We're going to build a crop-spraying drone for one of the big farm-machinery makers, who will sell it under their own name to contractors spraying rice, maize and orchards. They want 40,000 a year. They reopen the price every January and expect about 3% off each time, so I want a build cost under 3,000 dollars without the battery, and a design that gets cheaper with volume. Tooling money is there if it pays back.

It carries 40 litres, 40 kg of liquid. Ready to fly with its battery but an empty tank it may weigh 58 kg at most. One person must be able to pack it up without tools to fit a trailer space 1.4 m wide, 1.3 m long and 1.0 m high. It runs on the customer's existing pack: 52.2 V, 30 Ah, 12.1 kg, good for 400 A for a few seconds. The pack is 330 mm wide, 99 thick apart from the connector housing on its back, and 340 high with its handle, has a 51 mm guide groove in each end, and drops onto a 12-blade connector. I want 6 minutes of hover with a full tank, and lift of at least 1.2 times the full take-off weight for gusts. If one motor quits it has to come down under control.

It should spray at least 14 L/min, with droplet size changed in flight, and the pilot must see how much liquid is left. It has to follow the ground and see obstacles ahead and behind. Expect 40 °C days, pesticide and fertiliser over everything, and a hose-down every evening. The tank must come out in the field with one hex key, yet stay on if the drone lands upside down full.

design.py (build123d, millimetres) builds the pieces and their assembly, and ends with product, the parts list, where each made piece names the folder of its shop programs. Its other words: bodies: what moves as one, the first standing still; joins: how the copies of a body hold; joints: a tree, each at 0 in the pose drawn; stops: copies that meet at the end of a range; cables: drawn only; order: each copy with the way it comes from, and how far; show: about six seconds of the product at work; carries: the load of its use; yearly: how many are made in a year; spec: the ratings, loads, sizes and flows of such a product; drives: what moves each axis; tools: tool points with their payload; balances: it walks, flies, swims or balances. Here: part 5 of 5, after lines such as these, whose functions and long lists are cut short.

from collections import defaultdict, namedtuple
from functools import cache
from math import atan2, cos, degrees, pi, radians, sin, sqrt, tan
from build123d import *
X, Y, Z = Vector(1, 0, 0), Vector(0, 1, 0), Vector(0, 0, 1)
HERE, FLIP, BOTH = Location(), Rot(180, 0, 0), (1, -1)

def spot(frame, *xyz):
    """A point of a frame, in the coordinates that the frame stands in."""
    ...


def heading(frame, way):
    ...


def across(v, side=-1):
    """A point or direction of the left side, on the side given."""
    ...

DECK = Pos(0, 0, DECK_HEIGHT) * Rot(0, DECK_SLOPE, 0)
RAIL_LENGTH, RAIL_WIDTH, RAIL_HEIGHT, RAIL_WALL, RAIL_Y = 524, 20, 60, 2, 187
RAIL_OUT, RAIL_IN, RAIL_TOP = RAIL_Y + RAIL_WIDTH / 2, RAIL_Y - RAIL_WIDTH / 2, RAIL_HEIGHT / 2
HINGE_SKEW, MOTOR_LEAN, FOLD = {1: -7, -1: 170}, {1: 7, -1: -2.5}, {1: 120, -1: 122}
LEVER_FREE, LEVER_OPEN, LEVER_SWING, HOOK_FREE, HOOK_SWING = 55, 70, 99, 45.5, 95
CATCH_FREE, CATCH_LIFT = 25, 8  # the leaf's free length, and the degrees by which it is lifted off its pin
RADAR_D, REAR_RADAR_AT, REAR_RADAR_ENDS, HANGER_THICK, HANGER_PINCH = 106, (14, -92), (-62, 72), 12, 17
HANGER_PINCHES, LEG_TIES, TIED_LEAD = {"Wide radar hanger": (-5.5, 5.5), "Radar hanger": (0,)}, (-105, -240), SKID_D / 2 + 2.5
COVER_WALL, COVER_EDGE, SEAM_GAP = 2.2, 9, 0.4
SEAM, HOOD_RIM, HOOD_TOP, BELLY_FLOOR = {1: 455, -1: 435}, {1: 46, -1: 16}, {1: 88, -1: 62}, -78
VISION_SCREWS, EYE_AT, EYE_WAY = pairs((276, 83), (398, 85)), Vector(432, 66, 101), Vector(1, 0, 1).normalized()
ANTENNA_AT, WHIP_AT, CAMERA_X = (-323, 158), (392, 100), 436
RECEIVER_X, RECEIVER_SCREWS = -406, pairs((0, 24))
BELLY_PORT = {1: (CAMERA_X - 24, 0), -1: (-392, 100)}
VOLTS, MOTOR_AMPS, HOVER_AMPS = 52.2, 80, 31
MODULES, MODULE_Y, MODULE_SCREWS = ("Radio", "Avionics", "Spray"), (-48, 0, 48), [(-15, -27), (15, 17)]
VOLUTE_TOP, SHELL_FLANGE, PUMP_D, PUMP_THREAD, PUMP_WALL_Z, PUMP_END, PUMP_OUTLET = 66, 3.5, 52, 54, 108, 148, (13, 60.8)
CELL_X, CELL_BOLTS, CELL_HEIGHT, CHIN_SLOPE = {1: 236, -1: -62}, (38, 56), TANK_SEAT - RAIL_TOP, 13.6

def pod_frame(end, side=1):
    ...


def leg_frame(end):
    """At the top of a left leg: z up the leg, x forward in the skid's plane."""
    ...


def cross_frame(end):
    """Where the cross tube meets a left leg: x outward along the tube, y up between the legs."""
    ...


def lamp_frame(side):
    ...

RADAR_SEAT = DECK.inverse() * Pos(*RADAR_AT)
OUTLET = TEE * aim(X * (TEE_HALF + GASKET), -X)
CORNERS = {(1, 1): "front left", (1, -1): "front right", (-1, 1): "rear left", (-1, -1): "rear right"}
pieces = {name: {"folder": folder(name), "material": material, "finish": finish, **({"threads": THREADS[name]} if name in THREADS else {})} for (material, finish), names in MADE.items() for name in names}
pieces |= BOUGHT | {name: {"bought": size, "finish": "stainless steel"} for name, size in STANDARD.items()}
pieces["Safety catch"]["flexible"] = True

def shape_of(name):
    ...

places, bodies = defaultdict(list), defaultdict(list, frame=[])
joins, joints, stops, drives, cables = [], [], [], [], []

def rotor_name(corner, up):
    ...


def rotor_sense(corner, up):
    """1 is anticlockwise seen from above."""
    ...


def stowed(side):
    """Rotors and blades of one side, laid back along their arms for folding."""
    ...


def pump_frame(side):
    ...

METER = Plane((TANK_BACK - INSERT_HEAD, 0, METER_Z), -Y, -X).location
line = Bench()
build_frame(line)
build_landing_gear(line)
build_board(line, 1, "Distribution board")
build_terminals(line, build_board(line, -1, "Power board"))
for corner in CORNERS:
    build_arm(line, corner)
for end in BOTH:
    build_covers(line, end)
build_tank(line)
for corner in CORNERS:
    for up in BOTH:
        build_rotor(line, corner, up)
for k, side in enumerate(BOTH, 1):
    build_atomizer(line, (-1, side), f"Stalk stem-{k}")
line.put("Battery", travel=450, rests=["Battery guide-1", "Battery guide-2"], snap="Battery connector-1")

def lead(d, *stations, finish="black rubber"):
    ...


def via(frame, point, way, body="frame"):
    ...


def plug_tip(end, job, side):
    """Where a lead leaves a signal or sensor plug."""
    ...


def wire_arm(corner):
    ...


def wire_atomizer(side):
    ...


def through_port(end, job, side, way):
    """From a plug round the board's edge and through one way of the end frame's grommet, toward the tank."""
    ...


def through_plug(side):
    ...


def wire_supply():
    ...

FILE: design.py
def wire_body():
    receiver = DECK * Pos(RECEIVER_X, 0, BELLY_FLOOR + COVER_WALL)
    lead(4, plug_tip(-1, "receiver", -1), via(DECK, (-392, -45, 10), (-0.4, 0.6, -1)), via(receiver, (0, 0, 26), -Z))
    for side in BOTH:
        def under_rail(y):
            return [via(DECK, (-258, side * (y - 8), -38), (1, side * 0.3, -0.1)), via(DECK, (-215, side * y, -37), X), via(DECK, (-140, side * y, -37), X)]

        lead(5, *through_port(-1, "pump", side, 2), *under_rail(183), *through_plug(side), via(HERE, (-78, side * 130, 340), (0, side * 0.4, -1)),
             via(pump_frame(side), (0, 30, PUMP_END + 36), -Y), via(pump_frame(side), (0, 8, PUMP_END + 17), -Z), via(pump_frame(side), (0, 8, PUMP_WALL_Z + 31), -Z))
        lead(2.5, *through_port(-1, "cell", side, 1), via(DECK, (-258, side * 172, 34), (1, side * 0.4, 0.1)), via(DECK, (CELL_X[-1] - 63, side * RAIL_Y, RAIL_TOP + 4), X))
        lead(3, via(receiver, (0, side * 42, 10), Y * side), via(DECK, (-404, side * 122, -15), (0.2, side * 0.3, 1)), via(DECK, (-352, side * 138, 44), (1, side * 0.4, 0.4)),
             via(DECK, (-335, side * 148, 48), (1, side, 0.1)), via(DECK, (ANTENNA_AT[0], side * ANTENNA_AT[1], HOOD_TOP[-1]), Z))
        lead(3, plug_tip(1, "lamp", side), via(DECK, (420, side * 112, 44), X), via(DECK * lamp_frame(side), (0, 0, 0), Z))
        lead(2.5, via(DECK, (375, side * 10, 23), Z), via(DECK, across(EYE_AT, side) - EYE_WAY * 12, EYE_WAY))
        lead(2, via(DECK, (380 + 4 * side, MODULE_Y[0], -33), -Z), via(DECK, (388, side * 76, -52), Y * side), via(DECK, (WHIP_AT[0], side * WHIP_AT[1], BELLY_FLOOR + 10.5), -Z))
        if side < 0:
            lead(5, *through_port(-1, "meter", side, 0), *under_rail(190), *through_plug(0), via(METER, (0, 34, 6), -Y))
    lead(2.5, *through_port(1, "cell", 1, 1), via(DECK, (270, 40, 28), (-1, -0.6, 0)), via(DECK, (253, 24, 40), Z), via(DECK, (258, 9, 49), -Y))
    lead(5, plug_tip(1, "radar", -1), via(DECK, (385, -116, 20), Z), via(DECK, (370, -40, 60), Y), via(DECK * RADAR_SEAT, (0, 0, 0), Z))
    lead(5, via(DECK, (380, 0, -33), -Z), via(DECK, (*BELLY_PORT[1], BELLY_FLOOR), -Z), via(DECK, (CAMERA_X - 16, 0, BELLY_FLOOR - 28), (1, 0, -0.6)))
    leg = leg_frame(-1)
    socket = across(cross_frame(-1).position, 0) + (-REAR_RADAR_AT[0], REAR_RADAR_ENDS[1] + 54, REAR_RADAR_AT[1])
    lead(5, plug_tip(-1, "radar", 1), via(DECK, (-390, 90, -20), (-0.1, 0.3, -1)), via(DECK, (*BELLY_PORT[-1], BELLY_FLOOR), -Z),
         *[via(leg, (0, -TIED_LEAD, z), -Z) for z in LEG_TIES], via(leg, (19, -12, -310), -Z), via(HERE, socket, -Y))


for corner in CORNERS:
    wire_arm(corner)
for side in BOTH:
    wire_atomizer(side)
wire_supply()
wire_body()


def copies(name):
    shape = shape_of(name)
    return [place * shape for place in places[name]]


if __name__ == "__main__":
    assembly = Compound(children=[
        *copies("Front frame"),  # Front frame
        *copies("Left rail"),  # Left rail
        *copies("Cradle nut"),  # Cradle nut
        *copies("Edge guard"),  # Edge guard
        *copies("Rivet nut"),  # Rivet nut
        *copies("Right rail"),  # Right rail
        *copies("Rear frame"),  # Rear frame
        *copies("Hose clip"),  # Hose clip
        *copies("Rail bolt"),  # Rail bolt
        *copies("Battery guide"),  # Battery guide
        *copies("Cover screw"),  # Cover screw
        *copies("Trunk grommet"),  # Trunk grommet
        *copies("Nose grommet"),  # Nose grommet
        *copies("Tail grommet"),  # Tail grommet
        *copies("Arm cradle"),  # Arm cradle
        *copies("Cradle bolt"),  # Cradle bolt
        *copies("Front load cell"),  # Front load cell
        *copies("Cell screw"),  # Cell screw
        *copies("Left load cell"),  # Left load cell
        *copies("Right load cell"),  # Right load cell
        *copies("Frame grommet"),  # Frame grommet
        *copies("Battery connector"),  # Battery connector
        *copies("Connector bush"),  # Connector bush
        *copies("Connector sleeve"),  # Connector sleeve
        *copies("Connector screw"),  # Connector screw
        *copies("Skid"),  # Skid
        *copies("Skid foot"),  # Skid foot
        *copies("Foot screw"),  # Foot screw
        *copies("Nut M3"),  # Nut M3
        *copies("Front left leg bracket"),  # Front left leg bracket
        *copies("Leg bolt"),  # Leg bolt
        *copies("Nut M5"),  # Nut M5
        *copies("Rear left leg bracket"),  # Rear left leg bracket
        *copies("Bracket bolt"),  # Bracket bolt
        *copies("Front right leg bracket"),  # Front right leg bracket
        *copies("Rear right leg bracket"),  # Rear right leg bracket
        *copies("Cross tube"),  # Cross tube
        *copies("Tee clamp back"),  # Tee clamp back
        *copies("Tee clamp"),  # Tee clamp
        *copies("Tapping screw"),  # Tapping screw
        *copies("Wide radar hanger"),  # Wide radar hanger
        *copies("Rear radar"),  # Rear radar
        *copies("Rear radome"),  # Rear radome
        *copies("Radar hanger"),  # Radar hanger
        *copies("Cable tie"),  # Cable tie
        *copies("Distribution board"),  # Distribution board
        *copies("Signal plug"),  # Signal plug
        *copies("Sensor plug"),  # Sensor plug
        *copies("Power plug"),  # Power plug
        *copies("Trunk plug"),  # Trunk plug
        *copies("Module gasket"),  # Module gasket
        *copies("Radio module"),  # Radio module
        *copies("Small screw"),  # Small screw
        *copies("Avionics module"),  # Avionics module
        *copies("Spray module"),  # Spray module
        *copies("Power board"),  # Power board
        *copies("Bus bar"),  # Bus bar
        *copies("Terminal stud"),  # Terminal stud
        *copies("Lead seal"),  # Lead seal
        *copies("Trunk lug"),  # Trunk lug
        *copies("Battery lug"),  # Battery lug
        *copies("Terminal washer"),  # Terminal washer
        *copies("Nut M6"),  # Nut M6
        *copies("Terminal boot"),  # Terminal boot
        *copies("Front left arm tube"),  # Front left arm tube
        *copies("Harness bung"),  # Harness bung
        *copies("Arm collar"),  # Arm collar
        *copies("Root sleeve"),  # Root sleeve
        *copies("Tube rivet"),  # Tube rivet
        *copies("Hinge bush"),  # Hinge bush
        *copies("Lock lever"),  # Lock lever
        *copies("Lever pin"),  # Lever pin
        *copies("Catch pin"),  # Catch pin
        *copies("Safety catch"),  # Safety catch
        *copies("Collar screw"),  # Collar screw
        *copies("Motor base"),  # Motor base
        *copies("Motor grommet"),  # Motor grommet
        *copies("Stator"),  # Stator
        *copies("Wave washer"),  # Wave washer
        *copies("Motor bell"),  # Motor bell
        *copies("Motor shaft"),  # Motor shaft
        *copies("Bearing inner"),  # Bearing inner
        *copies("Bearing outer"),  # Bearing outer
        *copies("Magnet ring"),  # Magnet ring
        *copies("Bearing spacer"),  # Bearing spacer
        *copies("Circlip"),  # Circlip
        *copies("Motor bracket"),  # Motor bracket
        *copies("Motor bolt"),  # Motor bolt
        *copies("Clamp bolt"),  # Clamp bolt
        *copies("Pod shell"),  # Pod shell
        *copies("Controller case"),  # Controller case
        *copies("Controller board"),  # Controller board
        *copies("Feed plug"),  # Feed plug
        *copies("Phase plug"),  # Phase plug
        *copies("Lamp lens"),  # Lamp lens
        *copies("Pinch screw"),  # Pinch screw
        *copies("Foot dowel"),  # Foot dowel
        *copies("Hinge base"),  # Hinge base
        *copies("Foot bolt"),  # Foot bolt
        *copies("Stop pad"),  # Stop pad
        *copies("Arm sensor"),  # Arm sensor
        *copies("Root boot"),  # Root boot
        *copies("Lock pin"),  # Lock pin
        *copies("Lock screw"),  # Lock screw
        *copies("Lock stud"),  # Lock stud
        *copies("Pivot bolt"),  # Pivot bolt
        *copies("Nut M8"),  # Nut M8
        *copies("Lock hook"),  # Lock hook
        *copies("Hook pin"),  # Hook pin
        *copies("Front right arm tube"),  # Front right arm tube
        *copies("Rear left arm tube"),  # Rear left arm tube
        *copies("Stem bracket"),  # Stem bracket
        *copies("Stalk stem"),  # Stalk stem
        *copies("Stem nut"),  # Stem nut
        *copies("Stem guard"),  # Stem guard
        *copies("Rear right arm tube"),  # Rear right arm tube
        *copies("Nose belly"),  # Nose belly
        *copies("Grommet"),  # Grommet
        *copies("Nose duct"),  # Nose duct
        *copies("Short tapping screw"),  # Short tapping screw
        *copies("Nose hood"),  # Nose hood
        *copies("Nose cover"),  # Nose cover
        *copies("Whip antenna"),  # Whip antenna
        *copies("Camera bracket"),  # Camera bracket
        *copies("Pilot camera"),  # Pilot camera
        *copies("Vision cover"),  # Vision cover
        *copies("Vision camera"),  # Vision camera
        *copies("Head lamp"),  # Head lamp
        *copies("Lamp screw"),  # Lamp screw
        *copies("Head lamp lens"),  # Head lamp lens
        *copies("Front radar"),  # Front radar
        *copies("Front radome"),  # Front radome
        *copies("Tail belly"),  # Tail belly
        *copies("Tail duct"),  # Tail duct
        *copies("Tail hood"),  # Tail hood
        *copies("Tail hatch"),  # Tail hatch
        *copies("RTK receiver"),  # RTK receiver
        *copies("RTK antenna"),  # RTK antenna
        *copies("Tank"),  # Tank
        *copies("Tank insert"),  # Tank insert
        *copies("Outlet spigot"),  # Outlet spigot
        *copies("Filler neck"),  # Filler neck
        *copies("Coupling nut"),  # Coupling nut
        *copies("Port gasket"),  # Port gasket
        *copies("Outlet tee"),  # Outlet tee
        *copies("Outlet screen"),  # Outlet screen
        *copies("Filter cap"),  # Filter cap
        *copies("Pump housing"),  # Pump housing
        *copies("Pump motor"),  # Pump motor
        *copies("Pump shaft"),  # Pump shaft
        *copies("Drive magnet"),  # Drive magnet
        *copies("Pump lid"),  # Pump lid
        *copies("Pump shell"),  # Pump shell
        *copies("Pump spindle"),  # Pump spindle
        *copies("Pump O ring"),  # Pump O ring
        *copies("Impeller"),  # Impeller
        *copies("Impeller magnet"),  # Impeller magnet
        *copies("Pump bush"),  # Pump bush
        *copies("Thrust ring"),  # Thrust ring
        *copies("Pump casing"),  # Pump casing
        *copies("Hose union"),  # Hose union
        *copies("Pump bracket"),  # Pump bracket
        *copies("Right pump bracket"),  # Right pump bracket
        *copies("Tank screw"),  # Tank screw
        *copies("Flow meter"),  # Flow meter
        *copies("Filler strainer"),  # Filler strainer
        *copies("Filler seal"),  # Filler seal
        *copies("Filler cap"),  # Filler cap
        *copies("Vent gasket"),  # Vent gasket
        *copies("Vent knob"),  # Vent knob
        *copies("Vent valve"),  # Vent valve
        *copies("Saddle bolt"),  # Saddle bolt
        *copies("Tank plug"),  # Tank plug
        *copies("Fan cover"),  # Fan cover
        *copies("Fan screw"),  # Fan screw
        *copies("Blade bush"),  # Blade bush
        *copies("Blade washer"),  # Blade washer
        *copies("CW blade"),  # CW blade
        *copies("Blade O ring"),  # Blade O ring
        *copies("Blade clamp"),  # Blade clamp
        *copies("Blade bolt"),  # Blade bolt
        *copies("CCW blade"),  # CCW blade
        *copies("Bored blade clamp"),  # Bored blade clamp
        *copies("Atomizer housing"),  # Atomizer housing
        *copies("Atomizer motor"),  # Atomizer motor
        *copies("Atomizer shaft"),  # Atomizer shaft
        *copies("Inlet barb"),  # Inlet barb
        *copies("Inner disc"),  # Inner disc
        *copies("Outer disc"),  # Outer disc
        *copies("Stalk back"),  # Stalk back
        *copies("Spray valve"),  # Spray valve
        *copies("Stalk front"),  # Stalk front
        *copies("Long tapping screw"),  # Long tapping screw
        *copies("Battery"),  # Battery
    ])


def running(turns, spraying):
    """Where the rotors stand after so many turns, and the pumps and discs after theirs."""
    pose = {rotor_name(corner, up): 360 * turns * rotor_sense(corner, up) for corner in CORNERS for up in BOTH}
    return pose | {f"{side} {part}": 360 * spraying for side in ("left", "right") for part in ("pump", "atomizer")}


def locks(**angles):
    return {f"{name} {part}": angle for name in CORNERS.values() for part, angle in angles.items()}


STOWED = stowed(1) | stowed(-1)
product = {
    "name": "Coaxial crop-spraying drone",
    "yearly": 40000,
    "pieces": pieces,
    "bodies": bodies,
    "joins": joins,
    "joints": sorted(joints, key=lambda joint: (joint["on"] != "frame", not joint["on"].endswith("arm"))),
    "stops": stops,
    "drives": drives,
    "cables": cables,
    "order": line.steps,
    "balances": True,
    "tools": [{"on": "Tank-1", "at": [60, 0, 560], "payload_kg": 40}],
    "carries": [{"on": ["Tank-1"], "newtons": 392}],
    "show": [
        {"move": running(1, 0), "seconds": 1.2},
        {"move": running(5, 6), "seconds": 2.8, "steady": True},
        {"move": {joint: angle + running(5, 6).get(joint, 0) for joint, angle in STOWED.items()} | locks(catch=CATCH_LIFT), "seconds": 0.7},
        {"move": locks(lever=LEVER_FREE, hook=HOOK_FREE), "seconds": 0.3},
        {"move": locks(catch=0, lever=LEVER_OPEN, hook=HOOK_SWING), "seconds": 0.4},
        *[{"move": {CORNERS[end, side] + " arm": FOLD[end] for side in BOTH}, "seconds": 1} for end in BOTH],
    ],
    "spec": {"grams": 52000, "size": [None, None, 820], "volts": VOLTS,
             "loads": [{"on": "Stem bracket-1", "newtons": 480, "way": heading(pod_frame(-1), Z), "at": pod_frame(-1).position}, {"in": "Pump casing-1", "bar": 2}],
             "flows": [{"of": "water", "bar": 2, "in": spot(OUTLET, 0, 0, -8), "out": spot(pump_frame(side), PUMP_OUTLET[0], 45, PUMP_OUTLET[1]), "bore": 6} for side in BOTH]},
}
